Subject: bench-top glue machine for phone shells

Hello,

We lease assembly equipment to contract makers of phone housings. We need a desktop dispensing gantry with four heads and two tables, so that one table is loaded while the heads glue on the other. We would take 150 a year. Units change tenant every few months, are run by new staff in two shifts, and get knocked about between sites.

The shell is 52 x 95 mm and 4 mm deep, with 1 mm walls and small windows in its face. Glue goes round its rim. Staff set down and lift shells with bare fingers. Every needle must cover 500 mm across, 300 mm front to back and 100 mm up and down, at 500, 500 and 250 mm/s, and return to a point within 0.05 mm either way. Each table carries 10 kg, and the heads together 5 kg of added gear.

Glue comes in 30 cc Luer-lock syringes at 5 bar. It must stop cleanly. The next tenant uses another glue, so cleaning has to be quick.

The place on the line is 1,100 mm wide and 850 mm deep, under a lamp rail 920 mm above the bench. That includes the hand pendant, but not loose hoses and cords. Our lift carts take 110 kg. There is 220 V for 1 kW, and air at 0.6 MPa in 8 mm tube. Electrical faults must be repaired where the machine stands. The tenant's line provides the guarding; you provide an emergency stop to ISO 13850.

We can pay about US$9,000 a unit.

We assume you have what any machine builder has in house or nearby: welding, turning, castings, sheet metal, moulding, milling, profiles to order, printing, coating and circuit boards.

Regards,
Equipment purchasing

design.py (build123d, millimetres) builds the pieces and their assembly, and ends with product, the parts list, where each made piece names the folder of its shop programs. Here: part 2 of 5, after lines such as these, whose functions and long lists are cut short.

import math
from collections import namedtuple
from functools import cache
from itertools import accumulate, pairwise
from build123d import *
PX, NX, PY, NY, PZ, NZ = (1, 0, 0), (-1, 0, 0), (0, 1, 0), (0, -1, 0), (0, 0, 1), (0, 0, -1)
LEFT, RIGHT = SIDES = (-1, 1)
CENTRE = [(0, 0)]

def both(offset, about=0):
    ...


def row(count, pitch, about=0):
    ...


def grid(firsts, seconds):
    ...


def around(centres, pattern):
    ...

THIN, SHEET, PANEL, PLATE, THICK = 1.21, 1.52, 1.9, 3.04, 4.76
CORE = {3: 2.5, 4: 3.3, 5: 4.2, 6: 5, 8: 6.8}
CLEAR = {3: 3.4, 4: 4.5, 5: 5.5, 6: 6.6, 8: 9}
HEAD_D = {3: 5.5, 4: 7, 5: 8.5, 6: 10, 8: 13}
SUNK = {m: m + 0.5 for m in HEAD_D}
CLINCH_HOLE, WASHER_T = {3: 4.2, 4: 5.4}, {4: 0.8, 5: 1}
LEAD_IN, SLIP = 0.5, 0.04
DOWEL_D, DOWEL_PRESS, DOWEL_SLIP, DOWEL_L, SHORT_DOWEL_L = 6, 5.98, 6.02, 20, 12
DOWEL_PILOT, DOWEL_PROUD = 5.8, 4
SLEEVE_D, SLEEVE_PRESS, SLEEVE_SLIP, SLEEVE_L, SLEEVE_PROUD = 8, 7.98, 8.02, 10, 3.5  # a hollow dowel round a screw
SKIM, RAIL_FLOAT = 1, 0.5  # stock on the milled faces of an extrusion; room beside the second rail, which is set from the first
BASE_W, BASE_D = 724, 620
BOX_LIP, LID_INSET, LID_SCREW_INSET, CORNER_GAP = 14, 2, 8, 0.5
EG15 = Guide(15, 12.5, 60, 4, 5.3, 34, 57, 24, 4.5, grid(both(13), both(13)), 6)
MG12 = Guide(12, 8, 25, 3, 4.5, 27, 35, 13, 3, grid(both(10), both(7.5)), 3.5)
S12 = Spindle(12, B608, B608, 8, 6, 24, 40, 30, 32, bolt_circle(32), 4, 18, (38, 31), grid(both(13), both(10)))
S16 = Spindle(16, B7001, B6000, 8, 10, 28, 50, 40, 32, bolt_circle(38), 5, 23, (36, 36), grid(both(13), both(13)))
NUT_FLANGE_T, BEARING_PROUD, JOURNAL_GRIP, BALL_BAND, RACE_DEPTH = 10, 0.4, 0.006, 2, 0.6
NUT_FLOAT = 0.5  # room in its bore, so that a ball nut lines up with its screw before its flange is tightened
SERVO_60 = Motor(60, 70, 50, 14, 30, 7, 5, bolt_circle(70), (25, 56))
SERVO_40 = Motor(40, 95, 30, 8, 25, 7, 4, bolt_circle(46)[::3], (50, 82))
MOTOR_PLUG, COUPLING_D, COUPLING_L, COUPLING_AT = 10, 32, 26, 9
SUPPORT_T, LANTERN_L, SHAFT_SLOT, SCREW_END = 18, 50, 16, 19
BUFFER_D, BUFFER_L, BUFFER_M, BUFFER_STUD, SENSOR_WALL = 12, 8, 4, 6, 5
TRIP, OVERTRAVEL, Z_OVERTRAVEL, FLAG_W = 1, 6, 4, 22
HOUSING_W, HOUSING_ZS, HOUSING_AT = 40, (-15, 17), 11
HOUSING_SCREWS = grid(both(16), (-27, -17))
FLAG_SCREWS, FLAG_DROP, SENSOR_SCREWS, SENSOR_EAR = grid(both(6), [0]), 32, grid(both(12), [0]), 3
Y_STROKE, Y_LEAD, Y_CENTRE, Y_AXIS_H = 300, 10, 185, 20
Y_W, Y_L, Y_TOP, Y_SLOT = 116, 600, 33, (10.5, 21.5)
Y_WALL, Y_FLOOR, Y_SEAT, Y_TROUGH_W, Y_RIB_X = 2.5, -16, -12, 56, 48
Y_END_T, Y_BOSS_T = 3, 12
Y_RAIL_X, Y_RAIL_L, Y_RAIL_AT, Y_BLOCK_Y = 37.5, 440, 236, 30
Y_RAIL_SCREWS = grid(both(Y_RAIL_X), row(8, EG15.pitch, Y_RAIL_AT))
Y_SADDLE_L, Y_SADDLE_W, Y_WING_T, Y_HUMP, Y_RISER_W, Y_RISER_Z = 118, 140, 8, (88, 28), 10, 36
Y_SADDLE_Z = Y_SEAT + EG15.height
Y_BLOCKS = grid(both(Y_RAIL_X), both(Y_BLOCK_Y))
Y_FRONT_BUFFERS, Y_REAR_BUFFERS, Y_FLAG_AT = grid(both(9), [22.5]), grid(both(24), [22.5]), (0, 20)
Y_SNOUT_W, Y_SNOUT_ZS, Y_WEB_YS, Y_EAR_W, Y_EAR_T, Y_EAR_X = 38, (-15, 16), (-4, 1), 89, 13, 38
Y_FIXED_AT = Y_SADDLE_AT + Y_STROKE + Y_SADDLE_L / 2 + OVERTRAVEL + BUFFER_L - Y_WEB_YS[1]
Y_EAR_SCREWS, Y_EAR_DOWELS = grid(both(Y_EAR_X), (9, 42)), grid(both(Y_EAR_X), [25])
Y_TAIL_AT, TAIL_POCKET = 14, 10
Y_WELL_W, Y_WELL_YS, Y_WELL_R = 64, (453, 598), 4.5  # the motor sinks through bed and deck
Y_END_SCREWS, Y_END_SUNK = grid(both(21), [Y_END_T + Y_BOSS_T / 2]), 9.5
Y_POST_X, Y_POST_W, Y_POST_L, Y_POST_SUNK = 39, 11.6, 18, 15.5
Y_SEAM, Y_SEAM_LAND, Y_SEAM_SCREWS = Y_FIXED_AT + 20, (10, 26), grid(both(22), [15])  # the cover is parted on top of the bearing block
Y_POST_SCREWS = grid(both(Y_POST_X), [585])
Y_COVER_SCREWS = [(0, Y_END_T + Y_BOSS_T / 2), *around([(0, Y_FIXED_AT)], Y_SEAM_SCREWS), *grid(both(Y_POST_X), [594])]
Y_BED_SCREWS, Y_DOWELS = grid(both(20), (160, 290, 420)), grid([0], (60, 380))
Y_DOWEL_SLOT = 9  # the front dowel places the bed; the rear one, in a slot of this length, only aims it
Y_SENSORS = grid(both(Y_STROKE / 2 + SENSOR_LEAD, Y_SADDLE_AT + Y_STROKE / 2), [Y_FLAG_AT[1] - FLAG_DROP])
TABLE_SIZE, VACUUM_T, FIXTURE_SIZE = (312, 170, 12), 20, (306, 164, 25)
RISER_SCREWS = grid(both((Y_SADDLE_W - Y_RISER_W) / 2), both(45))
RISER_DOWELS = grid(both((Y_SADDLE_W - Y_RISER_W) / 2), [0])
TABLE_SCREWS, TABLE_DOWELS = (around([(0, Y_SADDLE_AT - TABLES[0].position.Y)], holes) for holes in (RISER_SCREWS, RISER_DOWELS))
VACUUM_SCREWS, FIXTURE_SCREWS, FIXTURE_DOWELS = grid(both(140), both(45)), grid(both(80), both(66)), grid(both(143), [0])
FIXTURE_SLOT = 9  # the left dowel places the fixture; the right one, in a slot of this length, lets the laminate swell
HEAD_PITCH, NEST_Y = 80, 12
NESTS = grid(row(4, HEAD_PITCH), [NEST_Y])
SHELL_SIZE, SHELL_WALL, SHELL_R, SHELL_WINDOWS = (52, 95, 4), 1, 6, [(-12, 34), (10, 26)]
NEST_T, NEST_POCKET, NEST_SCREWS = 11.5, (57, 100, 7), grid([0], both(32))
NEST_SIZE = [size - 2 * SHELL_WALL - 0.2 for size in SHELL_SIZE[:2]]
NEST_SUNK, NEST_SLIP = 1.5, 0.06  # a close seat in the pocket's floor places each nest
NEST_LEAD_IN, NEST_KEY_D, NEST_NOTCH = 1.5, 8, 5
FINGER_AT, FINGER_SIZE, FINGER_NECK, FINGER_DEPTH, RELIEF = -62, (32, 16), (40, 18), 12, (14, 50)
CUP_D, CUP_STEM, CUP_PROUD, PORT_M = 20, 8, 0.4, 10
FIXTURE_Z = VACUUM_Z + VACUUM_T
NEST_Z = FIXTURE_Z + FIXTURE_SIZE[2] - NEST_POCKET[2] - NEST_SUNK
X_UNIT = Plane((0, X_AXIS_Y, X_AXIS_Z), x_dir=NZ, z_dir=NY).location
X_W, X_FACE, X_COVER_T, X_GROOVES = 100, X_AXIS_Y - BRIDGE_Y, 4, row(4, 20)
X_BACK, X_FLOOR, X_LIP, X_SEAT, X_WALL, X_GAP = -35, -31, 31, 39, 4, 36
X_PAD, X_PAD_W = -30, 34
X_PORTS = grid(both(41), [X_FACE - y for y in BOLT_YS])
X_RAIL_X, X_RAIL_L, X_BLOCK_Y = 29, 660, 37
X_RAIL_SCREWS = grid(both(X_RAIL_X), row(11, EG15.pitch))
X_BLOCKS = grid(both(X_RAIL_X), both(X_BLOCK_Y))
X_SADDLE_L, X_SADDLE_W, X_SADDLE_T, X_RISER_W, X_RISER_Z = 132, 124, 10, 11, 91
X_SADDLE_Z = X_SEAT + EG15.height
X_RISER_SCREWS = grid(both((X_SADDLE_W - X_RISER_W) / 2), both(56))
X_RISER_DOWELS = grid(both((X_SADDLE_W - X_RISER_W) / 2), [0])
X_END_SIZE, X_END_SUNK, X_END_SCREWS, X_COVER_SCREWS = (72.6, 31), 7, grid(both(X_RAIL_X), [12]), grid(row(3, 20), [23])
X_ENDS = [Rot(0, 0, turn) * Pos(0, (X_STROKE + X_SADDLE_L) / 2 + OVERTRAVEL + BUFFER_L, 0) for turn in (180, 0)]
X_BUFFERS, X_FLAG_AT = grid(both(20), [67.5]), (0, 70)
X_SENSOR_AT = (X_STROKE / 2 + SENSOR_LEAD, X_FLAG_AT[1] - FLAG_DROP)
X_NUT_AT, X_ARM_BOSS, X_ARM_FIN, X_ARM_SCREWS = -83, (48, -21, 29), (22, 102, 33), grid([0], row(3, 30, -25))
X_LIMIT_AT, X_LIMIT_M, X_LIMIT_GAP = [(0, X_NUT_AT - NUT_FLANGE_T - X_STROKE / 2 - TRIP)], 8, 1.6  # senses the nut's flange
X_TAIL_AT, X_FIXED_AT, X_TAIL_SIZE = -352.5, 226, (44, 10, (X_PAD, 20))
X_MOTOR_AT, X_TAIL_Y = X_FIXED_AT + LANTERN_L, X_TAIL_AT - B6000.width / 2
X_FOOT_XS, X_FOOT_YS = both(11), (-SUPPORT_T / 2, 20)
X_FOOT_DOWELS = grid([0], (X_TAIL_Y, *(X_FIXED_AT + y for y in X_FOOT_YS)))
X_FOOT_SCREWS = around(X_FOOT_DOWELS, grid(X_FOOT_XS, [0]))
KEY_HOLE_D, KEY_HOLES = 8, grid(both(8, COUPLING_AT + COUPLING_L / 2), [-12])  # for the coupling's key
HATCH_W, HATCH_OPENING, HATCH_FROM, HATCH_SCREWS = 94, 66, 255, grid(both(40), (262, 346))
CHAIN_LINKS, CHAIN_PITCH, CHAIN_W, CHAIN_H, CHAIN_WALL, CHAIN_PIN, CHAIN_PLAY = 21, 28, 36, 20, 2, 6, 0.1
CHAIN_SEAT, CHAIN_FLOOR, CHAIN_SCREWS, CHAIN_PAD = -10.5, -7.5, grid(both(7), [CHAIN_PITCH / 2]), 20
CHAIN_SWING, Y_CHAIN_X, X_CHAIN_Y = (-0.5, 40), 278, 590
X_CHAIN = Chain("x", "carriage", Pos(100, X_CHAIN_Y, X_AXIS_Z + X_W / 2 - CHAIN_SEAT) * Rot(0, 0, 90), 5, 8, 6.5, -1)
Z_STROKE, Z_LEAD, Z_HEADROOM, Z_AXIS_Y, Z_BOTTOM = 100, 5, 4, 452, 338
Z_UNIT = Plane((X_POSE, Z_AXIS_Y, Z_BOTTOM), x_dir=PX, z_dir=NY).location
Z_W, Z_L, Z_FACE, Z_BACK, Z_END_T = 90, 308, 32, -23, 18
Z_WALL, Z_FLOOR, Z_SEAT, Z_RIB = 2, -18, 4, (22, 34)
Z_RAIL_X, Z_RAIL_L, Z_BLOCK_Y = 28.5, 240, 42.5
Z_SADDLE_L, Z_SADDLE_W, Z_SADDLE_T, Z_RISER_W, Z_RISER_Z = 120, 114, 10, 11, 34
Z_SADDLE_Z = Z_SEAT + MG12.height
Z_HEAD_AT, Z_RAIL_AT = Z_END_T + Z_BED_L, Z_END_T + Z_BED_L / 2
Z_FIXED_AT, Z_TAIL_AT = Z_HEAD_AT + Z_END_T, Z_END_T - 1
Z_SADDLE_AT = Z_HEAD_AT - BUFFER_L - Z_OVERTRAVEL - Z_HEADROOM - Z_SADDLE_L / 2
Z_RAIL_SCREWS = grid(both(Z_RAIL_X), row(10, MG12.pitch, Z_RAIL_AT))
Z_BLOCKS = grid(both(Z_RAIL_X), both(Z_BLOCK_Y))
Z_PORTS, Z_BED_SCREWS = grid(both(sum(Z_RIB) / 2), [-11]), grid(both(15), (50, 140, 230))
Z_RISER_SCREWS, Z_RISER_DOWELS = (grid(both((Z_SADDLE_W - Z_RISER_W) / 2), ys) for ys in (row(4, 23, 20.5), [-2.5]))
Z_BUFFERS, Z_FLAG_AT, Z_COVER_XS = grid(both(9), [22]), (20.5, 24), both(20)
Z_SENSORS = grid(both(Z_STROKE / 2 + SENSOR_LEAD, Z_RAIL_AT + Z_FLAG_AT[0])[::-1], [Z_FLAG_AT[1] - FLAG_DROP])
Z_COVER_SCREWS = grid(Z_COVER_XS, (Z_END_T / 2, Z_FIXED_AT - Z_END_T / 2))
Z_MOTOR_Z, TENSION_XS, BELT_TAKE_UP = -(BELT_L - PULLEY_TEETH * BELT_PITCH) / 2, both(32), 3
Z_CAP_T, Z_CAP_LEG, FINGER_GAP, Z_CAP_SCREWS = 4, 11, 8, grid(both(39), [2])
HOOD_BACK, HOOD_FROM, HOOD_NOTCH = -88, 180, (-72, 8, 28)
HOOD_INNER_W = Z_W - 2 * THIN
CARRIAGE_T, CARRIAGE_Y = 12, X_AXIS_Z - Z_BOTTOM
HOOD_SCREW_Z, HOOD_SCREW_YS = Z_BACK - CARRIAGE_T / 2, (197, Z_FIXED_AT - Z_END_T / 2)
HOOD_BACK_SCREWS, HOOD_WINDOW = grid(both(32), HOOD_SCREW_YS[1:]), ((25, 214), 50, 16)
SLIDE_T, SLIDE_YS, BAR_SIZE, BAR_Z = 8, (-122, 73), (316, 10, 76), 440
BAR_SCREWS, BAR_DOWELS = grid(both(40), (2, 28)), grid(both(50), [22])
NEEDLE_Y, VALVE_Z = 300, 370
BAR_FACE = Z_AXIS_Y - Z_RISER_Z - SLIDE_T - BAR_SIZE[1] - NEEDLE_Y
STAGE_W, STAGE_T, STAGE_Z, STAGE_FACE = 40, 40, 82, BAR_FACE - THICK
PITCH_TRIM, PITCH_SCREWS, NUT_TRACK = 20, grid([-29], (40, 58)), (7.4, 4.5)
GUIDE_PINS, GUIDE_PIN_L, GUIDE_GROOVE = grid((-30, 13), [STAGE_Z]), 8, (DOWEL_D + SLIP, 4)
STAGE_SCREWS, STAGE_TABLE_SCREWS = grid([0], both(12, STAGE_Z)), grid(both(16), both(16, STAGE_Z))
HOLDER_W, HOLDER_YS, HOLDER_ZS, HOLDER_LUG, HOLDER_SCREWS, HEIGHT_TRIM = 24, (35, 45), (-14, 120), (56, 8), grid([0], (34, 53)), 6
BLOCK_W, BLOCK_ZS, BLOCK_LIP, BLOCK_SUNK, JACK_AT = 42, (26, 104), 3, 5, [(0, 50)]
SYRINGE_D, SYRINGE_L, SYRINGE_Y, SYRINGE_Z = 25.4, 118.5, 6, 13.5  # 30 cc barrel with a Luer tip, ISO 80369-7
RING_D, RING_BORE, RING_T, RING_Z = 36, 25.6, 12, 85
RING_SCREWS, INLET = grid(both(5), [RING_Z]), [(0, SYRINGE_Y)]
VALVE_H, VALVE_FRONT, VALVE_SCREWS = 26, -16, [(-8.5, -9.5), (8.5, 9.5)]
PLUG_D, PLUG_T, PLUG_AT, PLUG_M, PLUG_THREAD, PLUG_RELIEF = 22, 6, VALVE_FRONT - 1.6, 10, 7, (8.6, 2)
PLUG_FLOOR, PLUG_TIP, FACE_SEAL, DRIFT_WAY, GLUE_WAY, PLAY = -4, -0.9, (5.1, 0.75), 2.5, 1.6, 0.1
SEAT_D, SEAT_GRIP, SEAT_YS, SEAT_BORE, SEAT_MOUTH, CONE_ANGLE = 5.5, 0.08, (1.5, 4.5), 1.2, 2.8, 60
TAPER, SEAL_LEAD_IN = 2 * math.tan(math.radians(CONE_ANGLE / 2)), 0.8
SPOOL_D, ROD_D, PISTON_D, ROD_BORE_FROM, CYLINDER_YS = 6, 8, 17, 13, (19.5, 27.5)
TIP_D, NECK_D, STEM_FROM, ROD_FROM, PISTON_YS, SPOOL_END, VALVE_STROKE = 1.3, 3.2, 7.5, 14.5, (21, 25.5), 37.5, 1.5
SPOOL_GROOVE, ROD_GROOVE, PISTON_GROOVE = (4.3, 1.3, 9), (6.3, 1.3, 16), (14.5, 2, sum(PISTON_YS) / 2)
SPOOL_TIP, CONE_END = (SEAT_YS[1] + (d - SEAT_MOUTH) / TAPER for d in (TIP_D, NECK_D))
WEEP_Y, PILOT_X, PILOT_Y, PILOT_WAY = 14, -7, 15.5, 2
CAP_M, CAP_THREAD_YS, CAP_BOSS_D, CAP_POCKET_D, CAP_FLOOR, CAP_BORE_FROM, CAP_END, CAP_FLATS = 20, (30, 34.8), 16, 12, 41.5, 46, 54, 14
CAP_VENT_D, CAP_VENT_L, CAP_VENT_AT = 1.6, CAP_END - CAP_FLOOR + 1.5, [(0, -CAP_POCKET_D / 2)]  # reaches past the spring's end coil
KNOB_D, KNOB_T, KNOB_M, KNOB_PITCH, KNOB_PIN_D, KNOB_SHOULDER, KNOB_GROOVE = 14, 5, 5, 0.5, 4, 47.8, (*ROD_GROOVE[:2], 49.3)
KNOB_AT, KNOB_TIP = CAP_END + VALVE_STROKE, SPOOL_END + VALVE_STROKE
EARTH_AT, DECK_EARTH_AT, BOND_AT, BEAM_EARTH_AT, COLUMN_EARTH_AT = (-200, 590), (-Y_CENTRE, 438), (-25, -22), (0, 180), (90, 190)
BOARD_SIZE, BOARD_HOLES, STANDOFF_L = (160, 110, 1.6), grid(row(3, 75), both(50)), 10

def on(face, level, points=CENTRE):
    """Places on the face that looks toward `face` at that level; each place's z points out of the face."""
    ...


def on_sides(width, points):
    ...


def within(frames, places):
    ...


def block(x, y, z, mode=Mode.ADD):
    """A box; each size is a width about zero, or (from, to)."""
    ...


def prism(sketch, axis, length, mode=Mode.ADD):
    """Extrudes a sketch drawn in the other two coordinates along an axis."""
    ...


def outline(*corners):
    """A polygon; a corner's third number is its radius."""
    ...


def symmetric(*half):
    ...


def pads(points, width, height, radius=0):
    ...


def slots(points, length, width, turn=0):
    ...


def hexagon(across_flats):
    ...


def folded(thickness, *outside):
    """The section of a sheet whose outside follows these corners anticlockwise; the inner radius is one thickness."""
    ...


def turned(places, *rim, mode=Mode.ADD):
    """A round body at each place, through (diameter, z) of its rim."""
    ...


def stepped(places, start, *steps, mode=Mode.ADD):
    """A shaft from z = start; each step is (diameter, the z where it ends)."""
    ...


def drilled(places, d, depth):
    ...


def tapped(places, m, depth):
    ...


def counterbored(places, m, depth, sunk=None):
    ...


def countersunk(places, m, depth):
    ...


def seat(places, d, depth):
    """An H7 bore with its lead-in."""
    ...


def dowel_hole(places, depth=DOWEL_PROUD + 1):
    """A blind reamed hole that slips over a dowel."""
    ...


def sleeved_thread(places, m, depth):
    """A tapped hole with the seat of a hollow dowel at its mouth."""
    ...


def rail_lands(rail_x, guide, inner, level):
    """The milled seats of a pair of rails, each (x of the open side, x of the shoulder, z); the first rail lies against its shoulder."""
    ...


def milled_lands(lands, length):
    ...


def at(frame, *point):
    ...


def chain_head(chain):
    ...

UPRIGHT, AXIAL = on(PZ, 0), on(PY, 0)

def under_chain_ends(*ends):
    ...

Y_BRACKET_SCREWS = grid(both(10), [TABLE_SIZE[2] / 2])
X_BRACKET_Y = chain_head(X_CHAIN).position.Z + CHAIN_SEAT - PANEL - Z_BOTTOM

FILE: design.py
X_BRACKET = Z_UNIT * Pos(0, X_BRACKET_Y, HOOD_BACK)


def make_x_chain_bracket():
    head, half, root = X_BRACKET.inverse() * chain_head(X_CHAIN), 40, -14
    x, _, z = at(head, 0, CHAIN_PITCH / 2, 0)
    (left, right), (far, near) = both(CHAIN_PAD / 2, x), both(CHAIN_W / 2, z)
    with BuildPart() as bracket:
        prism(folded(PANEL, (Z_FIXED_AT - X_BRACKET_Y, 0), (0, 0), (0, root)), PX, 2 * half)
        prism(outline((-half, root), (left, near), (left, far, 2), (right, far, 2), (0, root)), PY, (0, PANEL))
        drilled(on(PZ, 0, around([(0, -X_BRACKET_Y)], HOOD_BACK_SCREWS)), CLEAR[4], PANEL)
        drilled(on(PY, PANEL, [BOND_AT]), CLINCH_HOLE[4], PANEL)
        drilled(under_chain_ends(head), CLINCH_HOLE[3], PANEL)
    return bracket.part


# ================================================================ Pieces that the axes share
def fixed_bearing_seat(spindle, thickness):
    """The seat of an angular-contact pair in the face y = 0, shallower than the pair so that the cap clamps it."""
    seat(AXIAL, spindle.fixed.outer, 2 * spindle.fixed.width - BEARING_PROUD)
    drilled(AXIAL, spindle.throat, thickness)


def bearing_cap(spindle):
    with BuildPart() as cap:
        prism(pads(CENTRE, *spindle.cap, 4), PY, (0, PLATE))
        drilled(on(PY, PLATE), spindle.throat, PLATE)
        drilled(on(PY, PLATE, spindle.cap_holes), CLEAR[3], PLATE)
    return cap.part


def make_bearing_cap():
    return bearing_cap(S12)


def make_x_bearing_cap():
    return bearing_cap(S16)


def make_nut_housing():
    with BuildPart() as housing:
        block(HOUSING_W, (-S12.nut_l, 0), HOUSING_ZS)
        seat(AXIAL, S12.nut + NUT_FLOAT, S12.nut_l)
        tapped(on(PY, 0, S12.nut_holes), S12.m, 8)
        tapped(on(PZ, HOUSING_ZS[1], HOUSING_SCREWS), 4, 9)
    return housing.part


def make_home_flag():
    with BuildPart() as flag:
        prism(pads([(0, -FLAG_DROP / 2)], FLAG_W, FLAG_DROP + 10, 2), PZ, (0, PANEL))
        drilled(on(PZ, PANEL, FLAG_SCREWS), CLEAR[3], PANEL)
    return flag.part


def shaft_slot(side, start):
    """The way out for the shaft of a motor that is pulled off its coupling."""
    prism(slots([(0, LANTERN_L)], 2 * (LANTERN_L - start), SHAFT_SLOT, 90), PZ, (side * (SERVO_60.pilot / 2 - 3), side * SERVO_60.square / 2), Mode.SUBTRACT)


def lantern_bores(spindle):
    """The motor's pilot and the seat of the fixed bearings, bored in one set-up, with the coupling's room between them."""
    seat(on(PY, LANTERN_L), SERVO_60.pilot, LANTERN_L)
    tapped(on(PY, LANTERN_L, SERVO_60.holes), SERVO_60.m, 11)
    fixed_bearing_seat(spindle, SUPPORT_T)
    stepped(on(NY, -SUPPORT_T, spindle.cap_holes), 0, (CLEAR[3], 7 - SUPPORT_T), (3, -SUPPORT_T), mode=Mode.SUBTRACT)


# ================================================================ Y units and tables
def y_bed_section():
    """As extruded, with stock on underside, trough, rail seats and shoulders."""
    edge, shoulder, trough = Y_W / 2, Y_RAIL_X + EG15.rail_w / 2 - SKIM, Y_TROUGH_W / 2 - SKIM
    return symmetric((edge, -Y_AXIS_H - SKIM), (edge, Y_SLOT[0], 0.8), (edge - Y_WALL, Y_SLOT[0], 0.8), (edge - Y_WALL, Y_SEAT + 3.5, 1),
                     (edge - SENSOR_WALL, Y_SEAT + 3.5, 1), (edge - SENSOR_WALL, Y_FLOOR, 1), (Y_RIB_X, Y_FLOOR, 1),
                     (Y_RIB_X, Y_SEAT + 2), (shoulder, Y_SEAT + 2), (shoulder, Y_SEAT + SKIM), (trough, Y_SEAT + SKIM, 0.5), (trough, Y_FLOOR + SKIM, 0.5))


Y_LANDS = [*((0, side * Y_TROUGH_W / 2, Y_FLOOR) for side in SIDES), *rail_lands(Y_RAIL_X, EG15, Y_TROUGH_W / 2, Y_SEAT)]


def motor_well():
    with BuildPart() as well:
        prism(symmetric((Y_WELL_W / 2, Y_WELL_YS[0], Y_WELL_R), (Y_WELL_W / 2, Y_L + Y_WELL_R, Y_WELL_R)), PZ, (-Y_AXIS_H, Y_SEAT))
    return well.part


def dowel_slot():
    with BuildPart() as slot:
        prism(slots(Y_DOWELS[1:], Y_DOWEL_SLOT, DOWEL_SLIP, 90), PZ, (-Y_AXIS_H, Y_FLOOR))
    return slot.part


def make_y_bed():
    floor, rib, length, support = Y_AXIS_H + Y_FLOOR, Y_AXIS_H + Y_SEAT, (Y_END_T, Y_L - Y_END_T), [(0, Y_FIXED_AT)]
    with BuildPart() as bed:
        prism(y_bed_section(), PY, length)
        block(Y_W, length, (-Y_AXIS_H - SKIM, -Y_AXIS_H), Mode.SUBTRACT)
        block(Y_TROUGH_W, length, (Y_FLOOR, 0), Mode.SUBTRACT)
        milled_lands(Y_LANDS[2:], length)
        add(motor_well(), mode=Mode.SUBTRACT)
        drilled(on(PZ, Y_SEAT, Y_RAIL_SCREWS + Y_POST_SCREWS), 4, rib)
        drilled(on(PZ, Y_SEAT, around(support, Y_EAR_SCREWS)), 5, rib)
        seat(on(PZ, Y_SEAT, around(support, Y_EAR_DOWELS)), DOWEL_PRESS, rib)
        countersunk(on(PZ, Y_FLOOR, Y_BED_SCREWS), 4, floor)
        drilled(on(PZ, Y_FLOOR, Y_END_SCREWS), CLEAR[5], floor)
        seat(on(PZ, Y_FLOOR, Y_DOWELS[:1]), DOWEL_SLIP, floor)
        add(dowel_slot(), mode=Mode.SUBTRACT)
        chamfer(bed.edges(Select.LAST).group_by(Axis.Z)[0], LEAD_IN)
        drilled(on(PX, Y_W / 2, around(Y_SENSORS, SENSOR_SCREWS)), 3, SENSOR_WALL)
    return bed.part


def make_y_end_plate():
    """Holds the tail bearing; its boss fits the milled trough, and is screwed from above through the bed into the deck."""
    inner, top = Y_END_T + Y_BOSS_T, Y_TOP - SHEET
    with BuildPart() as plate:
        prism(symmetric((Y_W / 2, 0.2 - Y_AXIS_H), (Y_W / 2, Y_TOP, 2 * SHEET)), PY, (0, Y_END_T))
        block(Y_TROUGH_W - PLAY, (Y_END_T, inner), (Y_FLOOR, top))
        seat(on(PY, inner), S12.tail.outer, TAIL_POCKET)
        tapped(on(PY, inner, Y_FRONT_BUFFERS), BUFFER_M, BUFFER_STUD + 1)
        counterbored(on(PZ, top, Y_END_SCREWS), 5, top - Y_FLOOR, Y_END_SUNK)
        tapped(on(PZ, top, Y_COVER_SCREWS[:1]), 3, 8)
    return plate.part


def make_y_rear_plate():
    """The motor backs off between its posts, and the cover slides out over it."""
    inner, top, edge = Y_L - Y_END_T, Y_TOP - SHEET, Y_W / 2 - SHEET - CORNER_GAP
    with BuildPart() as plate:
        prism(symmetric((edge, 0.2 - Y_AXIS_H), (edge, top, 2)), PY, (inner, Y_L))
        risers(2 * Y_POST_X + Y_POST_W, (inner - Y_POST_L, inner), Y_POST_W, (Y_SEAT, top))
        counterbored(on(PZ, top, Y_POST_SCREWS), 4, top - Y_SEAT, Y_POST_SUNK)
        tapped(on(PZ, top, Y_COVER_SCREWS[3:]), 3, 8)
    return plate.part


def y_bearing_bar():
    half, ear, top = SERVO_60.square / 2, Y_EAR_W / 2, Y_SEAT + Y_EAR_T
    with BuildPart() as bar:
        prism(symmetric((half, -half), (half, Y_SEAT), (ear, Y_SEAT), (ear, top), (half, top), (half, half)), PY, (-SUPPORT_T, LANTERN_L))
        shaft_slot(1, COUPLING_AT - 1)
        risers(SERVO_60.square, Y_SEAM_LAND, 14, (half, Y_TOP - SHEET))  # both pieces of the cover rest here
    return bar.part


def y_bearing_blank():
    """The bearings sit in a snout, over which the saddle runs."""
    bar = y_bearing_bar()
    with BuildPart() as blank:
        add(bar)
        block(Y_EAR_W, (-SUPPORT_T, Y_WEB_YS[1]), SERVO_60.square, Mode.SUBTRACT)
        block(SERVO_60.square, Y_WEB_YS, (-SERVO_60.square / 2, Y_SNOUT_ZS[1]))
        block(Y_SNOUT_W, (-SUPPORT_T, 0), Y_SNOUT_ZS)
    return blank.part


def make_y_bearing_block():
    blank = y_bearing_blank()
    with BuildPart() as support:
        add(blank)
        lantern_bores(S12)
        tapped(on(NY, Y_WEB_YS[1], Y_REAR_BUFFERS), BUFFER_M, BUFFER_STUD + 1)
        tapped(on(PZ, Y_TOP - SHEET, Y_SEAM_SCREWS), 3, 8)
        drilled(on(NZ, Y_SEAT, Y_EAR_SCREWS), CLEAR[5], Y_EAR_T)
        seat(on(NZ, Y_SEAT, Y_EAR_DOWELS), DOWEL_SLIP, Y_EAR_T)
    return support.part


def risers(width, length, riser_w, levels):
    for side in SIDES:
        block((side * width / 2, side * (width / 2 - riser_w)), length, levels)


def make_y_saddle():
    wing, hump = Y_SADDLE_Z + Y_WING_T, Y_HUMP[1]
    with BuildPart() as saddle:
        block(Y_SADDLE_W, Y_SADDLE_L, (Y_SADDLE_Z, wing))
        block(Y_HUMP[0], Y_SADDLE_L, (wing, hump))
        risers(Y_SADDLE_W, Y_SADDLE_L, Y_RISER_W, (wing, Y_RISER_Z))
        block(HOUSING_W + 0.6, Y_SADDLE_L, (Y_SADDLE_Z, HOUSING_ZS[1]), Mode.SUBTRACT)
        counterbored(on(PZ, hump, around(Y_BLOCKS, EG15.holes)), 4, hump - Y_SADDLE_Z, hump - wing)
        counterbored(on(PZ, hump, around([(0, HOUSING_AT)], HOUSING_SCREWS)), 4, hump - HOUSING_ZS[1])
        tapped(on(PZ, Y_RISER_Z, RISER_SCREWS), 5, 11)
        dowel_hole(on(PZ, Y_RISER_Z, RISER_DOWELS))
        tapped(on(PX, Y_SADDLE_W / 2, around([Y_FLAG_AT], FLAG_SCREWS)), 3, 6)
    return saddle.part


def y_cover(length, screws):
    edge = Y_W / 2
    with BuildPart() as cover:
        prism(folded(SHEET, (edge, Y_SLOT[1]), (edge, Y_TOP), (-edge, Y_TOP), (-edge, Y_SLOT[1])), PY, length)
        drilled(on(PZ, Y_TOP, screws), CLEAR[3], SHEET)
    return cover.part


def make_y_cover():
    """With the motor cover and three screws out it slides back from under the table, and bares screw and guide blocks for greasing."""
    return y_cover((Y_END_T + 0.3, Y_SEAM), Y_COVER_SCREWS[:3])


def make_y_motor_cover():
    """With two screws out it lifts off, and bares motor and coupling."""
    return y_cover((Y_SEAM + CORNER_GAP, Y_L), Y_COVER_SCREWS[3:])


def make_table():
    width, length, thickness = TABLE_SIZE
    with BuildPart() as table:
        prism(pads(CENTRE, width, length, 3), PZ, (0, thickness))
        counterbored(on(PZ, thickness, TABLE_SCREWS), 5, thickness)
        drilled(on(PZ, thickness, VACUUM_SCREWS), 5, thickness)
        seat(on(PZ, thickness, TABLE_DOWELS), DOWEL_PRESS, thickness)
        tapped(on(PY, length / 2, around(grid(both(Y_CHAIN_X - Y_CENTRE), [0]), Y_BRACKET_SCREWS)), 4, 10)
    return table.part


VACUUM_PORTS = on(PY, FIXTURE_SIZE[1] / 2, [(x, VACUUM_T / 2 - 1) for x, _ in NESTS])


def make_vacuum_plate():
    width, length, _ = FIXTURE_SIZE
    with BuildPart() as plate:
        prism(pads(CENTRE, width, length, 5), PZ, (0, VACUUM_T))
        stepped(VACUUM_PORTS, 0, (PORT_M, -9), (PORT_M - 1, NEST_Y - length / 2 - 5), mode=Mode.SUBTRACT)  # one channel to each nest
        stepped(on(PZ, VACUUM_T, NESTS), 0, (5, -5), (CORE[5], -VACUUM_T / 2), mode=Mode.SUBTRACT)
        counterbored(on(PZ, VACUUM_T, VACUUM_SCREWS), 5, VACUUM_T)
        tapped(on(PZ, VACUUM_T, FIXTURE_SCREWS), 5, 10)
        seat(on(PZ, VACUUM_T, FIXTURE_DOWELS), DOWEL_PRESS, VACUUM_T)
        dowel_hole(on(NZ, 0, TABLE_DOWELS))
    return plate.part


FIXTURE_SUNK = NEST_POCKET[2] + SUNK[5]


def nest_seats():
    floor = NEST_Z - FIXTURE_Z
    with BuildPart() as seats:
        prism(pads(NESTS, *(size + NEST_SLIP for size in NEST_SIZE), SHELL_R), PZ, (floor, floor + NEST_SUNK))
    return seats.part


def fixture_slot():
    with BuildPart() as slot:
        prism(slots(FIXTURE_DOWELS[1:], FIXTURE_SLOT, DOWEL_SLIP), PZ, (0, DOWEL_PROUD + 1))
    return slot.part


def make_fixture(seats=True):
    width, length, thickness = FIXTURE_SIZE
    sunk, fingers = (thickness - NEST_POCKET[2], thickness), [(x, FINGER_AT) for x, _ in NESTS]
    with BuildPart() as fixture:
        prism(pads(CENTRE, width, length, 5), PZ, (0, thickness))
        prism(pads(NESTS, *NEST_POCKET[:2], SHELL_R + 2.5), PZ, sunk, Mode.SUBTRACT)
        if seats:
            for hollow, mouth in ((nest_seats(), -1), (fixture_slot(), 0)):
                add(hollow, mode=Mode.SUBTRACT)
                chamfer(fixture.edges(Select.LAST).group_by(Axis.Z)[mouth], LEAD_IN)
        for recess in (slots(fingers, *FINGER_SIZE), slots(around(fingers, [(0, FINGER_SIZE[1] - 2)]), *FINGER_NECK, 90)):
            prism(recess, PZ, (thickness - FINGER_DEPTH, thickness), Mode.SUBTRACT)
        prism(slots(grid(row(3, HEAD_PITCH), [length / 2]), 2 * RELIEF[1], RELIEF[0], 90), PZ, sunk, Mode.SUBTRACT)
        counterbored(on(PZ, thickness, FIXTURE_SCREWS), 5, thickness, FIXTURE_SUNK)
        drilled(on(PZ, sunk[0], NESTS), CUP_D + 2, sunk[0])
        tapped(on(PZ, sunk[0], around(NESTS, NEST_SCREWS)), 4, 12)
        dowel_hole(on(NZ, 0, FIXTURE_DOWELS[:1]))
    return fixture.part


def nest_plan():
    width, length = NEST_SIZE
    with BuildSketch() as plan:
        RectangleRounded(width, length, SHELL_R)
        with Locations((0, NEST_NOTCH - (length + FINGER_NECK[1]) / 2)):
            Circle(FINGER_NECK[1] / 2, mode=Mode.SUBTRACT)
    return plan.sketch


def make_nest(lead_in=NEST_LEAD_IN):
    """The chamfer leads the shell on; the boss enters one of its windows, and holds a reversed shell off the cup; the notch lets a finger under it."""
    with BuildPart() as nest:
        prism(nest_plan(), PZ, (0, NEST_T))
        if lead_in:
            chamfer(nest.edges().group_by(Axis.Z)[-1], lead_in)
        stepped(on(PZ, NEST_T, SHELL_WINDOWS[:1]), 0, (NEST_KEY_D, SHELL_WALL))
        drilled(on(PZ, NEST_T), CUP_D + 2, NEST_T)
        countersunk(on(PZ, NEST_T, NEST_SCREWS), 4, NEST_T)
    return nest.part


# ================================================================ X unit
def x_beam_section():
    """As extruded, with stock on the rail seats, their shoulders and the pad that carries the screw's bearings."""
    edge, inner, shoulder, rim = X_W / 2, X_W / 2 - X_WALL, X_RAIL_X + EG15.rail_w / 2 - SKIM, X_SADDLE_Z - 1
    with BuildSketch() as section:
        add(symmetric((edge, X_BACK, 2), (edge, rim, 1), (edge - 3, rim, 1), (edge - 3, X_SEAT + 2, 1), (shoulder, X_SEAT + 2), (shoulder, X_SEAT + SKIM),
                      (X_GAP / 2, X_SEAT + SKIM, 0.5), (X_GAP / 2, X_LIP, 1), (inner, X_LIP), (inner, X_FLOOR, 2), (X_PAD_W / 2, X_FLOOR, 0.5), (X_PAD_W / 2, X_PAD + SKIM, 0.5)))
        add(pads(X_PORTS, 12, 12, 2))
    return section.sketch


X_LANDS, X_PAD_LAND = rail_lands(X_RAIL_X, EG15, X_GAP / 2, X_SEAT), [(*both(X_PAD_W / 2 + RAIL_FLOAT), X_PAD)]


def hatch_opening():
    with BuildPart() as opening:
        prism(symmetric((HATCH_OPENING / 2, HATCH_FROM, 7), (HATCH_OPENING / 2, BASE_W / 2 + 8, 7)), PZ, (X_BACK, X_PAD))
    return opening.part


def make_x_motor_hatch():
    """Covers the opening through which the motor leaves the beam's back."""
    start, end = HATCH_FROM - 2, BASE_W / 2 - 1
    with BuildPart() as hatch:
        prism(pads([(0, (start + end) / 2)], HATCH_W, end - start, 3), PZ, (-PANEL, 0))
        prism(pads([(0, X_MOTOR_AT + y) for y in SERVO_60.plugs], MOTOR_PLUG + 8, 22, 2), PZ, (-PANEL, 0), Mode.SUBTRACT)
        drilled(on(PZ, 0, HATCH_SCREWS), CLEAR[4], PANEL)
    return hatch.part


def x_beam_ends(ports):
    return on(NY, -BASE_W / 2, ports) + on(PY, BASE_W / 2, ports)


def make_x_beam():
    chain = under_chain_ends(X_UNIT.inverse() * X_CHAIN.foot)
    with BuildPart() as beam:
        prism(x_beam_section(), PY, BASE_W)
        milled_lands(X_LANDS + X_PAD_LAND, BASE_W)
        sleeved_thread(x_beam_ends(X_PORTS[::3]), 6, 21)
        tapped(x_beam_ends(X_PORTS[1:3]), 6, 21)
        drilled(on(PZ, X_SEAT, X_RAIL_SCREWS) + within(X_ENDS, on(PZ, X_SEAT, X_END_SCREWS)), 4, X_SEAT - X_LIP)
        for holes, d in ((X_FOOT_SCREWS, CLEAR[5]), (X_LIMIT_AT, X_LIMIT_M), ([BEAM_EARTH_AT], 4)):
            drilled(on(NZ, X_BACK, holes), d, X_PAD - X_BACK)
        seat(on(NZ, X_BACK, X_FOOT_DOWELS), DOWEL_PRESS, X_PAD - X_BACK)
        add(hatch_opening(), mode=Mode.SUBTRACT)
        drilled(on(NZ, X_BACK, HATCH_SCREWS), 4, X_WALL)
        tapped(on(PX, X_W / 2, around([X_SENSOR_AT], SENSOR_SCREWS)), 3, 6)
        tapped(chain, 3, 6)
        drilled(on(PX, X_W / 2, around([(X_FIXED_AT, 0)], KEY_HOLES)), KEY_HOLE_D, X_W / 4)
    return beam.part


def x_cover_section():
    with BuildSketch() as section:
        add(symmetric((X_W / 2, -X_COVER_T), (X_W / 2, 0, 2)))
        add(pads(grid(X_GROOVES, [0]), 2.5, 2, 0.5), mode=Mode.SUBTRACT)
    return section.sketch


def make_x_cover():
    with BuildPart() as cover:
        prism(x_cover_section(), PY, BASE_W - 1)
        countersunk(within(X_ENDS, on(PZ, 0, X_COVER_SCREWS)), 3, X_COVER_T)
    return cover.part


def make_x_end_block():
    width, length, top = *X_END_SIZE, X_FACE - X_COVER_T
    with BuildPart() as end:
        block(width, (0, length), (X_SEAT, top))
        block(X_ARM_FIN[0] + 4, (0, length), (X_SEAT, X_SADDLE_Z + 1), Mode.SUBTRACT)
        counterbored(on(PZ, top, X_END_SCREWS), 4, top - X_SEAT, X_END_SUNK)
        tapped(on(PZ, top, X_COVER_SCREWS), 3, 7)
        tapped(on(NY, 0, X_BUFFERS), BUFFER_M, BUFFER_STUD + 1)
    return end.part


def x_bearing_blank():
    with BuildPart() as blank:
        block(SERVO_60.square, (-SUPPORT_T, LANTERN_L), (X_PAD, SERVO_60.square / 2))
        shaft_slot(-1, COUPLING_AT + COUPLING_L - SHAFT_SLOT / 2)
    return blank.part


def make_x_bearing_block():
    blank, (solid, hollow) = x_bearing_blank(), X_FOOT_YS
    with BuildPart() as support:
        add(blank)
        lantern_bores(S16)
        tapped(on(NZ, X_PAD, grid(X_FOOT_XS, [solid])), 5, 9)
        dowel_hole(on(NZ, X_PAD, [(0, solid)]), 8)
        drilled(on(NZ, X_PAD, grid(X_FOOT_XS, [hollow])), 5, -X_PAD)
        seat(on(NZ, X_PAD, [(0, hollow)]), DOWEL_SLIP, -X_PAD)
        drilled(on(PX, SERVO_60.square / 2, KEY_HOLES), KEY_HOLE_D, SERVO_60.square / 2)
    return support.part


def make_x_tail_block():
    with BuildPart() as support:
        block(*X_TAIL_SIZE)
        seat(on(PY, X_TAIL_SIZE[1] / 2), S16.tail.outer, X_TAIL_SIZE[1])
        tapped(on(NZ, X_PAD, grid(X_FOOT_XS, [0])), 5, 9)
        dowel_hole(on(NZ, X_PAD), 8)
    return support.part


def make_x_nut_arm():
    """Holds the nut to one side of the saddle, so that the saddle can pass in front of the motor."""
    (width, low, high), (fin_w, fin_l, fin_low) = X_ARM_BOSS, X_ARM_FIN
    with BuildPart() as arm:
        block(width, (0, S16.nut_l), (low, high))
        prism(outline((0, high), (S16.nut_l, high), (S16.nut_l, fin_low + 6, 8.5), (fin_l, fin_low + 6), (fin_l, X_SADDLE_Z), (0, X_SADDLE_Z)), PX, fin_w)
        seat(on(NY, 0), S16.nut + NUT_FLOAT, S16.nut_l)
        tapped(on(NY, 0, S16.nut_holes), S16.m, 13)
        tapped(on(PZ, X_SADDLE_Z, around([(0, -X_NUT_AT)], X_ARM_SCREWS)), 5, 13)
    return arm.part

def make_x_saddle():
    top = X_SADDLE_Z + X_SADDLE_T
    with BuildPart() as saddle:
        block(X_SADDLE_W, X_SADDLE_L, (X_SADDLE_Z, top))
        risers(X_SADDLE_W, X_SADDLE_L, X_RISER_W, (top, X_RISER_Z))
        counterbored(on(PZ, top, around(X_BLOCKS, EG15.holes)), 4, X_SADDLE_T)
        counterbored(on(PZ, top, X_ARM_SCREWS), 5, X_SADDLE_T)
        drilled(on(PZ, X_RISER_Z, X_RISER_SCREWS), CLEAR[5], X_RISER_Z - X_SADDLE_Z)
        dowel_hole(on(PZ, X_RISER_Z, X_RISER_DOWELS))
        tapped(on(PX, X_SADDLE_W / 2, around([X_FLAG_AT], FLAG_SCREWS)), 3, 6)
    return saddle.part


CARRIAGE_SCREWS, CARRIAGE_DOWELS = ([(y, CARRIAGE_Y - x) for x, y in holes] for holes in (X_RISER_SCREWS, X_RISER_DOWELS))


def make_carriage_plate():
    (low, high), wide, narrow = both(X_SADDLE_W / 2 + 2, CARRIAGE_Y), X_SADDLE_L / 2, HOOD_INNER_W / 2
    with BuildPart() as plate:
        prism(symmetric((wide, low, 3), (wide, high, 3), (narrow, high, 8.5), (narrow, Z_HEAD_AT - 2, 3)), PZ, (-CARRIAGE_T, 0))
        drilled(on(PZ, 0, CARRIAGE_SCREWS), 5, CARRIAGE_T)
        drilled(on(PZ, 0, Z_BED_SCREWS), 4, CARRIAGE_T)
        seat(on(PZ, 0, CARRIAGE_DOWELS), DOWEL_PRESS, CARRIAGE_T)
        tapped(on_sides(HOOD_INNER_W, [(HOOD_SCREW_YS[0], -CARRIAGE_T / 2)]), 3, 6)
    return plate.part


# ================================================================ Z unit
def z_bed_section():
    """As extruded, with stock on back, rail seats and shoulders."""
    edge, rim, shoulder = Z_W / 2, Z_SADDLE_Z - 1, Z_RAIL_X + MG12.rail_w / 2 - SKIM
    with BuildSketch() as section:
        add(symmetric((edge, Z_BACK - SKIM), (edge, rim, 0.8), (edge - Z_WALL, rim, 0.8), (edge - Z_WALL, Z_SEAT + 2, 0.5), (shoulder, Z_SEAT + 2), (shoulder, Z_SEAT + SKIM),
                      (Z_RIB[0], Z_SEAT + SKIM, 0.5), (Z_RIB[0], Z_FLOOR, 1)))
        add(pads(grid(both((Z_RIB[1] + edge - SENSOR_WALL) / 2), [(Z_FLOOR + Z_SEAT) / 2 - 2]), edge - SENSOR_WALL - Z_RIB[1], Z_SEAT - Z_FLOOR - 3, 1), mode=Mode.SUBTRACT)
    return section.sketch


Z_LANDS, Z_BED_ENDS = rail_lands(Z_RAIL_X, MG12, Z_RIB[0], Z_SEAT), on(NY, Z_END_T, Z_PORTS) + on(PY, Z_HEAD_AT, Z_PORTS)


def make_z_bed():
    with BuildPart() as bed:
        prism(z_bed_section(), PY, (Z_END_T, Z_HEAD_AT))
        block(Z_W, (0, Z_L), (Z_BACK - SKIM, Z_BACK), Mode.SUBTRACT)
        milled_lands(Z_LANDS, (0, Z_L))
        sleeved_thread(Z_BED_ENDS, 5, 19)
        seat(on(PZ, Z_FLOOR, CARRIAGE_DOWELS), DOWEL_SLIP, Z_FLOOR - Z_BACK)
        tapped(on(PZ, Z_SEAT, Z_RAIL_SCREWS), 3, 7.5)
        countersunk(on(PZ, Z_FLOOR, Z_BED_SCREWS), 4, Z_FLOOR - Z_BACK)
        drilled(on(PX, Z_W / 2, around(Z_SENSORS, SENSOR_SCREWS)), 3, SENSOR_WALL)
    return bed.part


def make_z_foot():
    front = Z_FACE - PLATE
    with BuildPart() as foot:
        block(Z_W, (0, Z_END_T), (Z_BACK, front))
        seat(on(PY, Z_END_T), S12.tail.outer, TAIL_POCKET)
        seat(on(PY, Z_END_T, Z_PORTS), SLEEVE_SLIP, SLEEVE_PROUD + 1)
        counterbored(on(NY, 0, Z_PORTS), 5, Z_END_T)
        tapped(on(PY, Z_END_T, Z_BUFFERS), BUFFER_M, BUFFER_STUD + 1)
        tapped(on(PZ, front, grid(Z_COVER_XS, [Z_END_T / 2])), 3, 8)
    return foot.part


def make_z_head():
    """Carries the screw's fixed bearings; the motor hangs in its fork, and comes out backward."""
    edge, back, front, rim = HOOD_INNER_W / 2, HOOD_BACK + THIN, Z_FACE - PLATE, Z_SADDLE_Z - 1
    fork, middle = SERVO_40.square / 2 + 3, -Z_END_T / 2
    with BuildPart() as head:
        prism(symmetric((fork, Z_MOTOR_Z + fork, 7), (fork, back), (edge, back, 3), (edge, rim), (Z_RAIL_X, rim, 7), (Z_RAIL_X, front)), PY, (-Z_END_T, 0))
        tapped(on(PY, 0, grid(TENSION_XS, [Z_MOTOR_Z])), 5, 12)
        fixed_bearing_seat(S12, Z_END_T)
        counterbored(on(PY, 0, Z_PORTS), 5, Z_END_T)
        seat(on(NY, -Z_END_T, Z_PORTS), SLEEVE_SLIP, SLEEVE_PROUD + 1)
        tapped(on(NY, -Z_END_T, Z_BUFFERS), BUFFER_M, BUFFER_STUD + 1)
        tapped(on(PY, 0, Z_CAP_SCREWS + S12.cap_holes) + on(PZ, front, grid(Z_COVER_XS, [middle])), 3, 8)
        tapped(on_sides(HOOD_INNER_W, [(middle, HOOD_SCREW_Z)]), 3, 6)
        tapped(on(NZ, back, around([(0, -Z_FIXED_AT)], HOOD_BACK_SCREWS)), 4, 10)
    return head.part


def make_z_motor_plate():
    """Its slots tension the belt; a spanner reaches their bolts from the side, under the gauge beam."""
    with BuildPart() as plate:
        prism(pads(CENTRE, SERVO_40.square + 4, 2 * TENSION_XS[1] + 18, 3), PY, (-THICK, 0))
        prism(slots(grid([0], TENSION_XS), CLEAR[5] + BELT_TAKE_UP, CLEAR[5]), PY, (-THICK, 0), Mode.SUBTRACT)
        drilled(AXIAL, SERVO_40.pilot + 0.3, THICK)
        drilled(on(PY, 0, SERVO_40.holes), SERVO_40.m, THICK)
    return plate.part


def make_z_cap():
    height = Z_L - Z_FIXED_AT
    with BuildPart() as cap:
        block(Z_W, (height - Z_CAP_T, height), (Z_BACK + 0.3, Z_FACE - PLATE))
        risers(Z_W, (0, height), Z_CAP_LEG, (Z_BACK + 0.3, Z_FACE - PLATE - FINGER_GAP))
        counterbored(on(PY, height, Z_CAP_SCREWS), 3, height)
    return cap.part


def make_z_saddle():
    top = Z_SADDLE_Z + Z_SADDLE_T
    with BuildPart() as saddle:
        block(Z_SADDLE_W, Z_SADDLE_L, (Z_SADDLE_Z, top))
        risers(Z_SADDLE_W, Z_SADDLE_L, Z_RISER_W, (top, Z_RISER_Z))
        counterbored(on(PZ, top, around(Z_BLOCKS, MG12.holes)), 3, Z_SADDLE_T, sunk=MG12.m)
        counterbored(on(PZ, top, around([(0, HOUSING_AT)], HOUSING_SCREWS)), 4, Z_SADDLE_T)
        tapped(on(PZ, Z_RISER_Z, Z_RISER_SCREWS), 4, 10)
        dowel_hole(on(PZ, Z_RISER_Z, Z_RISER_DOWELS))
        tapped(on(PX, Z_SADDLE_W / 2, around([Z_FLAG_AT], FLAG_SCREWS)), 3, 6)
    return saddle.part


def make_z_cover():
    with BuildPart() as cover:
        prism(pads([(0, Z_L / 2)], Z_W, Z_L, 1), PZ, (-PLATE, 0))
        countersunk(on(PZ, 0, Z_COVER_SCREWS), 3, PLATE)
    return cover.part


def make_motor_hood():
    edge, bend, (notch_z, notch_w, notch_h) = Z_W / 2, 2 * THIN, HOOD_NOTCH
    with BuildPart() as hood:
        prism(folded(THIN, (-edge, Z_BACK), (-edge, HOOD_BACK), (edge, HOOD_BACK), (edge, Z_BACK)), PY, (HOOD_FROM, Z_L - bend))
        prism(folded(THIN, (HOOD_FROM, HOOD_BACK), (Z_L, HOOD_BACK), (Z_L, Z_BACK)), PX, Z_W - 2 * bend)
        risers(Z_W, (HOOD_FROM, Z_L), THIN, (HOOD_BACK + 2 * bend, Z_BACK))
        block(HOOD_INNER_W - 2 * CORNER_GAP, (Z_L - THIN, Z_L), (HOOD_BACK + 2 * bend, Z_BACK))
        prism(slots([(HOOD_FROM, notch_z)], 2 * notch_h, notch_w), PX, (-edge, 0), Mode.SUBTRACT)
        prism(slots(HOOD_WINDOW[:1], *HOOD_WINDOW[1:], 90), PZ, (HOOD_BACK, HOOD_BACK + THIN), Mode.SUBTRACT)  # for the motor's leads
        drilled(on_sides(Z_W, grid(HOOD_SCREW_YS, [HOOD_SCREW_Z])), CLEAR[3], THIN)
        drilled(on(NZ, HOOD_BACK, HOOD_BACK_SCREWS), CLEAR[4], THIN)
    return hood.part


SLIDE_BAR_SCREWS, SLIDE_BAR_DOWELS = (around([(0, BAR_Z - Z_BOTTOM - Z_SADDLE_AT)], holes) for holes in (BAR_SCREWS, BAR_DOWELS))


def make_slide_plate():
    with BuildPart() as plate:
        prism(pads([(0, sum(SLIDE_YS) / 2)], Z_SADDLE_W, SLIDE_YS[1] - SLIDE_YS[0], 2), PZ, (0, SLIDE_T))
        counterbored(on(PZ, SLIDE_T, Z_RISER_SCREWS), 4, SLIDE_T)
        countersunk(on(NZ, 0, SLIDE_BAR_SCREWS), 5, SLIDE_T)
        seat(on(PZ, SLIDE_T, Z_RISER_DOWELS + SLIDE_BAR_DOWELS), DOWEL_PRESS, SLIDE_T)
    return plate.part


# ================================================================ Heads
def make_valve_bar():
    length, thickness, height = BAR_SIZE
    clamps = around(grid(row(4, HEAD_PITCH, PITCH_TRIM / 2), [VALVE_Z - BAR_Z]), PITCH_SCREWS)
    with BuildPart() as bar:
        prism(pads(CENTRE, length, height, 2), PY, (0, thickness))
        prism(slots(clamps, PITCH_TRIM + CLEAR[4] + 2, CLEAR[4]), PY, (0, thickness), Mode.SUBTRACT)
        prism(pads([(0, z) for _, z in clamps[:2]], length, NUT_TRACK[0]), PY, (thickness - NUT_TRACK[1], thickness), Mode.SUBTRACT)
        prism(pads([(0, VALVE_Z + STAGE_Z - BAR_Z)], length, GUIDE_GROOVE[0]), PY, (0, GUIDE_GROOVE[1]), Mode.SUBTRACT)
        drilled(on(PY, thickness, BAR_SCREWS), 5, thickness)
        seat(on(PY, thickness, BAR_DOWELS), DOWEL_SLIP, thickness)
    return bar.part


def make_head_plate():
    """Carries one head; its two screws, beside the head block, set the pitch from the front, while two pins in the bar's groove keep it plumb."""
    left, low = PITCH_SCREWS[0][0] - 8, PITCH_SCREWS[0][1] - 8
    right, high = STAGE_W / 2, STAGE_Z + STAGE_W / 2
    with BuildPart() as plate:
        prism(pads([((left + right) / 2, (low + high) / 2)], right - left, high - low, 2), PY, (STAGE_FACE, BAR_FACE))
        drilled(on(PY, BAR_FACE, PITCH_SCREWS), CLEAR[4], THICK)
        countersunk(on(PY, BAR_FACE, STAGE_SCREWS), 4, THICK)
        seat(on(PY, BAR_FACE, GUIDE_PINS), DOWEL_PRESS, THICK)
    return plate.part


def make_head_block():
    front, back = HOLDER_YS[1] - BLOCK_LIP, STAGE_FACE - STAGE_T
    with BuildPart() as head:
        block(BLOCK_W, (front, back), BLOCK_ZS)
        block(HOLDER_W + 0.2, (front, HOLDER_YS[1]), BLOCK_ZS, Mode.SUBTRACT)
        counterbored(on(NY, front, STAGE_TABLE_SCREWS), 3, back - front, BLOCK_SUNK)
        drilled(on(NY, HOLDER_YS[1], HOLDER_SCREWS), 4, back - HOLDER_YS[1])
    return head.part


def make_holder():
    (front, back), (low, high), (reach, lug_t) = HOLDER_YS, HOLDER_ZS, HOLDER_LUG
    with BuildPart() as holder:
        block(HOLDER_W, HOLDER_YS, HOLDER_ZS)
        block(HOLDER_W, (back, reach), (high - lug_t, high))
        prism(slots(HOLDER_SCREWS, HEIGHT_TRIM + CLEAR[4], CLEAR[4], 90), PY, HOLDER_YS, Mode.SUBTRACT)
        countersunk(on(PY, back, RING_SCREWS), 3, back - front)
        drilled(on(PY, back, VALVE_SCREWS), CLEAR[3], back - front)
        seat(on(NY, front), CAP_BOSS_D, back - front)
        drilled(on(PZ, high, JACK_AT), 4, lug_t)
    return holder.part


def make_syringe_ring():
    with BuildPart() as ring:
        with BuildSketch() as plan:
            Circle(RING_D / 2)
            Rectangle(HOLDER_W, HOLDER_YS[0] - SYRINGE_Y, align=(Align.CENTER, Align.MIN))
            fillet(plan.vertices().filter_by_position(Axis.Y, 1, RING_D / 2), 8.5)
        extrude(amount=RING_T / 2, both=True)
        seat(on(PZ, RING_T / 2), RING_BORE, RING_T)
        tapped(on(PY, HOLDER_YS[0] - SYRINGE_Y, around([(0, -RING_Z)], RING_SCREWS)), 3, 8)
        drilled(on(NY, -RING_D / 2), 4, RING_D / 2)
    return ring.part


def make_valve_body():
    """Glue enters behind the seat and leaves in front of it. Each bore is wider than the one before, so that no seal is pushed across a hole."""
    back = HOLDER_YS[0]
    with BuildPart() as body:
        prism(pads(CENTRE, HOLDER_W, VALVE_H, 2), PY, (VALVE_FRONT, back))
        tapped(on(PY, back, VALVE_SCREWS), 3, 7.5)
        stepped(AXIAL, VALVE_FRONT, (PLUG_M, PLUG_AT + PLUG_THREAD + 2), (PLUG_M - 1, PLUG_FLOOR), (FACE_SEAL[0], PLUG_FLOOR + FACE_SEAL[1]),
                (DRIFT_WAY, SEAT_YS[0]), (SEAT_D, SEAT_YS[1]), mode=Mode.SUBTRACT)
        for d, (start, end) in zip((SPOOL_D, ROD_D, PISTON_D), pairwise((SEAT_YS[1], ROD_BORE_FROM, *CYLINDER_YS))):
            turned(AXIAL, (d, start), (d, end - SEAL_LEAD_IN), (d + TAPER * SEAL_LEAD_IN, end), mode=Mode.SUBTRACT)
        stepped(AXIAL, CYLINDER_YS[1], (CAP_M - 1, CAP_THREAD_YS[0] - 0.8), (CAP_M, back), mode=Mode.SUBTRACT)
        ports = on(PZ, VALVE_H / 2, INLET) + on(NZ, -VALVE_H / 2)
        drilled(ports, GLUE_WAY, VALVE_H / 2)
        tapped(ports, 5, 5)
        tapped(on(NX, -HOLDER_W / 2, [(PILOT_Y, 0)]), 5, 4.5)
        drilled(on(PY, CYLINDER_YS[0], [(PILOT_X, 0)]), PILOT_WAY, CYLINDER_YS[0] - PILOT_Y)
        drilled(on(NZ, -VALVE_H / 2, [(0, WEEP_Y)]), GLUE_WAY, VALVE_H / 2)  # vents the room between the glue's seal and the air's
    return body.part


def groove(land, root, width, middle):
    start, end = both(width / 2, middle)
    return (land, start), (root, start), (root, end), (land, end)


def shoulder_up(small, large, y, edge=0.3):
    return (small, y), (large - 2 * edge, y), (large, y + edge)


def make_valve_seat():
    """Pressed in against a shoulder, on which spring and glue keep it; with the front plug out, a drift pushes it back out."""
    (front, back), d = SEAT_YS, SEAT_D + SEAT_GRIP
    with BuildPart() as ring:
        turned(AXIAL, (d - 2 * LEAD_IN, front), (d, front + LEAD_IN), (d, back))
        turned(AXIAL, (SEAT_BORE, front), (SEAT_BORE, back - (SEAT_MOUTH - SEAT_BORE) / TAPER), (SEAT_MOUTH, back), mode=Mode.SUBTRACT)
    return ring.part


def make_valve_spool():
    """Cone, stem and piston in one. Air lifts the cone off the seat with no dead stroke; the stem displaces glue only on the syringe's side, and its seals never leave their bores."""
    stem, rod, piston = SPOOL_D - SLIP, ROD_D - SLIP, PISTON_D - PLAY
    with BuildPart() as spool:
        turned(AXIAL, (TIP_D, SPOOL_TIP), (NECK_D, CONE_END), *shoulder_up(NECK_D, stem, STEM_FROM), *groove(stem, *SPOOL_GROOVE),
               *shoulder_up(stem, rod, ROD_FROM), *groove(rod, *ROD_GROOVE), *shoulder_up(rod, piston, PISTON_YS[0]), *groove(piston, *PISTON_GROOVE),
               (piston, PISTON_YS[1]), (ROD_D, PISTON_YS[1]), (ROD_D, SPOOL_END))
    return spool.part


def make_valve_plug():
    """The knurled cleaning plug, screwed home on its face seal; it lies downstream of the seat, and its pin fills the passage up to the outlet."""
    (neck, relief), end, pin = PLUG_RELIEF, PLUG_AT + PLUG_THREAD, DRIFT_WAY - PLAY
    with BuildPart() as plug:
        turned(AXIAL, (PLUG_D - 3, PLUG_AT - PLUG_T), (PLUG_D, PLUG_AT - PLUG_T + 1.5), (PLUG_D, PLUG_AT - 0.5), (PLUG_D - 1, PLUG_AT), (neck, PLUG_AT),
               (neck, PLUG_AT + relief), (PLUG_M, PLUG_AT + relief), (PLUG_M, end - 0.7), (neck, end), (neck, PLUG_FLOOR), (pin, PLUG_FLOOR), (pin, PLUG_TIP))
    return plug.part


def make_valve_cap():
    """Shuts the spring in, so that the valve comes off its holder whole; its rim stops the piston if the knob is out."""
    nose, boss, (start, end) = CAP_M - 1.4, CAP_BOSS_D - PLAY, CAP_THREAD_YS
    with BuildPart() as cap:
        turned(AXIAL, (nose, CYLINDER_YS[1]), (nose, start), (CAP_M, start + 0.7), (CAP_M, end), (boss, end), (boss, CAP_END))
        for side in SIDES:
            block((side * CAP_FLATS / 2, side * CAP_M), (CAP_BORE_FROM + 1, CAP_END), CAP_M, Mode.SUBTRACT)
        turned(AXIAL, (ROD_D, CAP_BORE_FROM), (ROD_D, CAP_END - SEAL_LEAD_IN), (ROD_D + TAPER * SEAL_LEAD_IN, CAP_END), mode=Mode.SUBTRACT)
        stepped(AXIAL, CYLINDER_YS[1], (CAP_POCKET_D, CAP_FLOOR), (KNOB_M, CAP_BORE_FROM), mode=Mode.SUBTRACT)
        drilled(on(PY, CAP_END, CAP_VENT_AT), CAP_VENT_D, CAP_VENT_L)  # vents the room behind the piston
    return cap.part


def make_stroke_knob():
    """On the dry end: its pin stops the spool, and its O-ring, which seals nothing, keeps the setting by friction."""
    land, relief = ROD_D - PLAY, KNOB_SHOULDER - KNOB_GROOVE[1]
    with BuildPart() as knob:
        turned(AXIAL, (KNOB_PIN_D, KNOB_TIP), (KNOB_PIN_D, CAP_FLOOR), (KNOB_M, CAP_FLOOR + 0.5), (KNOB_M, relief), (KNOB_PIN_D, relief),
               *shoulder_up(KNOB_PIN_D, land, KNOB_SHOULDER), *groove(land, *KNOB_GROOVE), *shoulder_up(land, KNOB_D, KNOB_AT), (KNOB_D, KNOB_AT + KNOB_T))
    return knob.part


# 5.9 N/mm: 47 N shut, against 14 N of glue on the stem and 12 N of drag, and 56 N open. Pilot air at 0.6 MPa gives 106 N.
SPRING_D, SPRING_WIRE, SPRING_COILS, SPRING_FREE, SPRING_L = 11.5, 1.4, 5.5, 24, CAP_FLOOR - PISTON_YS[1]


def make_valve_spring():
    with BuildPart() as spring:
        stepped(UPRIGHT, 0, (SPRING_D, SPRING_L))
        drilled(on(PZ, SPRING_L), SPRING_D - 2 * SPRING_WIRE, SPRING_L)
    return spring.part


# ================================================================ Boards
def bare_board():
    width, length, thickness = BOARD_SIZE
    with BuildPart() as board:
        block(width, length, (0, thickness))
        drilled(on(PZ, thickness, BOARD_HOLES), 3.2, thickness)
    return board.part


def make_motion_board():
    return bare_board()


def make_io_board():
    return bare_board()


# ================================================================ Standard parts
def standard(part, name):
    part.label = name
    return part


def socket_screw(m, length, top, key, *head):
    with BuildPart() as screw:
        turned(UPRIGHT, (0.77 * m, -length), (m, 0.115 * m - length), *head)
        prism(hexagon(key), PZ, (top - 0.4 * m, top), Mode.SUBTRACT)
    return screw.part


@cache
def cap_screw(m, length):
    d, key = HEAD_D[m], {3: 2.5, 4: 3, 5: 4, 6: 5, 8: 6}[m]
    return standard(socket_screw(m, length, m, key, (m, 0), (d, 0), (d, 0.9 * m), (0.9 * d, m)), f"ISO4762 M{m}x{length}")


@cache
def button_screw(m, length):
    d, top = 1.9 * m, 0.55 * m
    return standard(socket_screw(m, length, top, m / 2 + 0.5, (m, 0), (d, 0), (d, 0.15 * top), (0.91 * d, 0.4 * top), (0.45 * d, top)), f"ISO7380 M{m}x{length}")


@cache
def flat_screw(m, length):
    return standard(socket_screw(m, length, 0, m / 2 + 0.5, (m, -0.62 * m), (2.24 * m, 0)), f"ISO10642 M{m}x{length}")


def hex_bolt(m, length, across_flats):
    with BuildPart() as bolt:
        turned(UPRIGHT, (0.77 * m, -length), (m, 0.115 * m - length), (m, 0))
        prism(hexagon(across_flats), PZ, (0, 0.7 * m))
    return standard(bolt.part, f"ISO4017 M{m}x{length}")


def washer(m):
    return standard(sleeve(m + 0.3, m + 5, WASHER_T[m]), f"ISO7089 M{m}")


def square_nut():
    with BuildPart() as nut:
        block(7, 7, (0, 3.2))
        drilled(on(NZ, 0), 4, 3.2)
    return nut.part
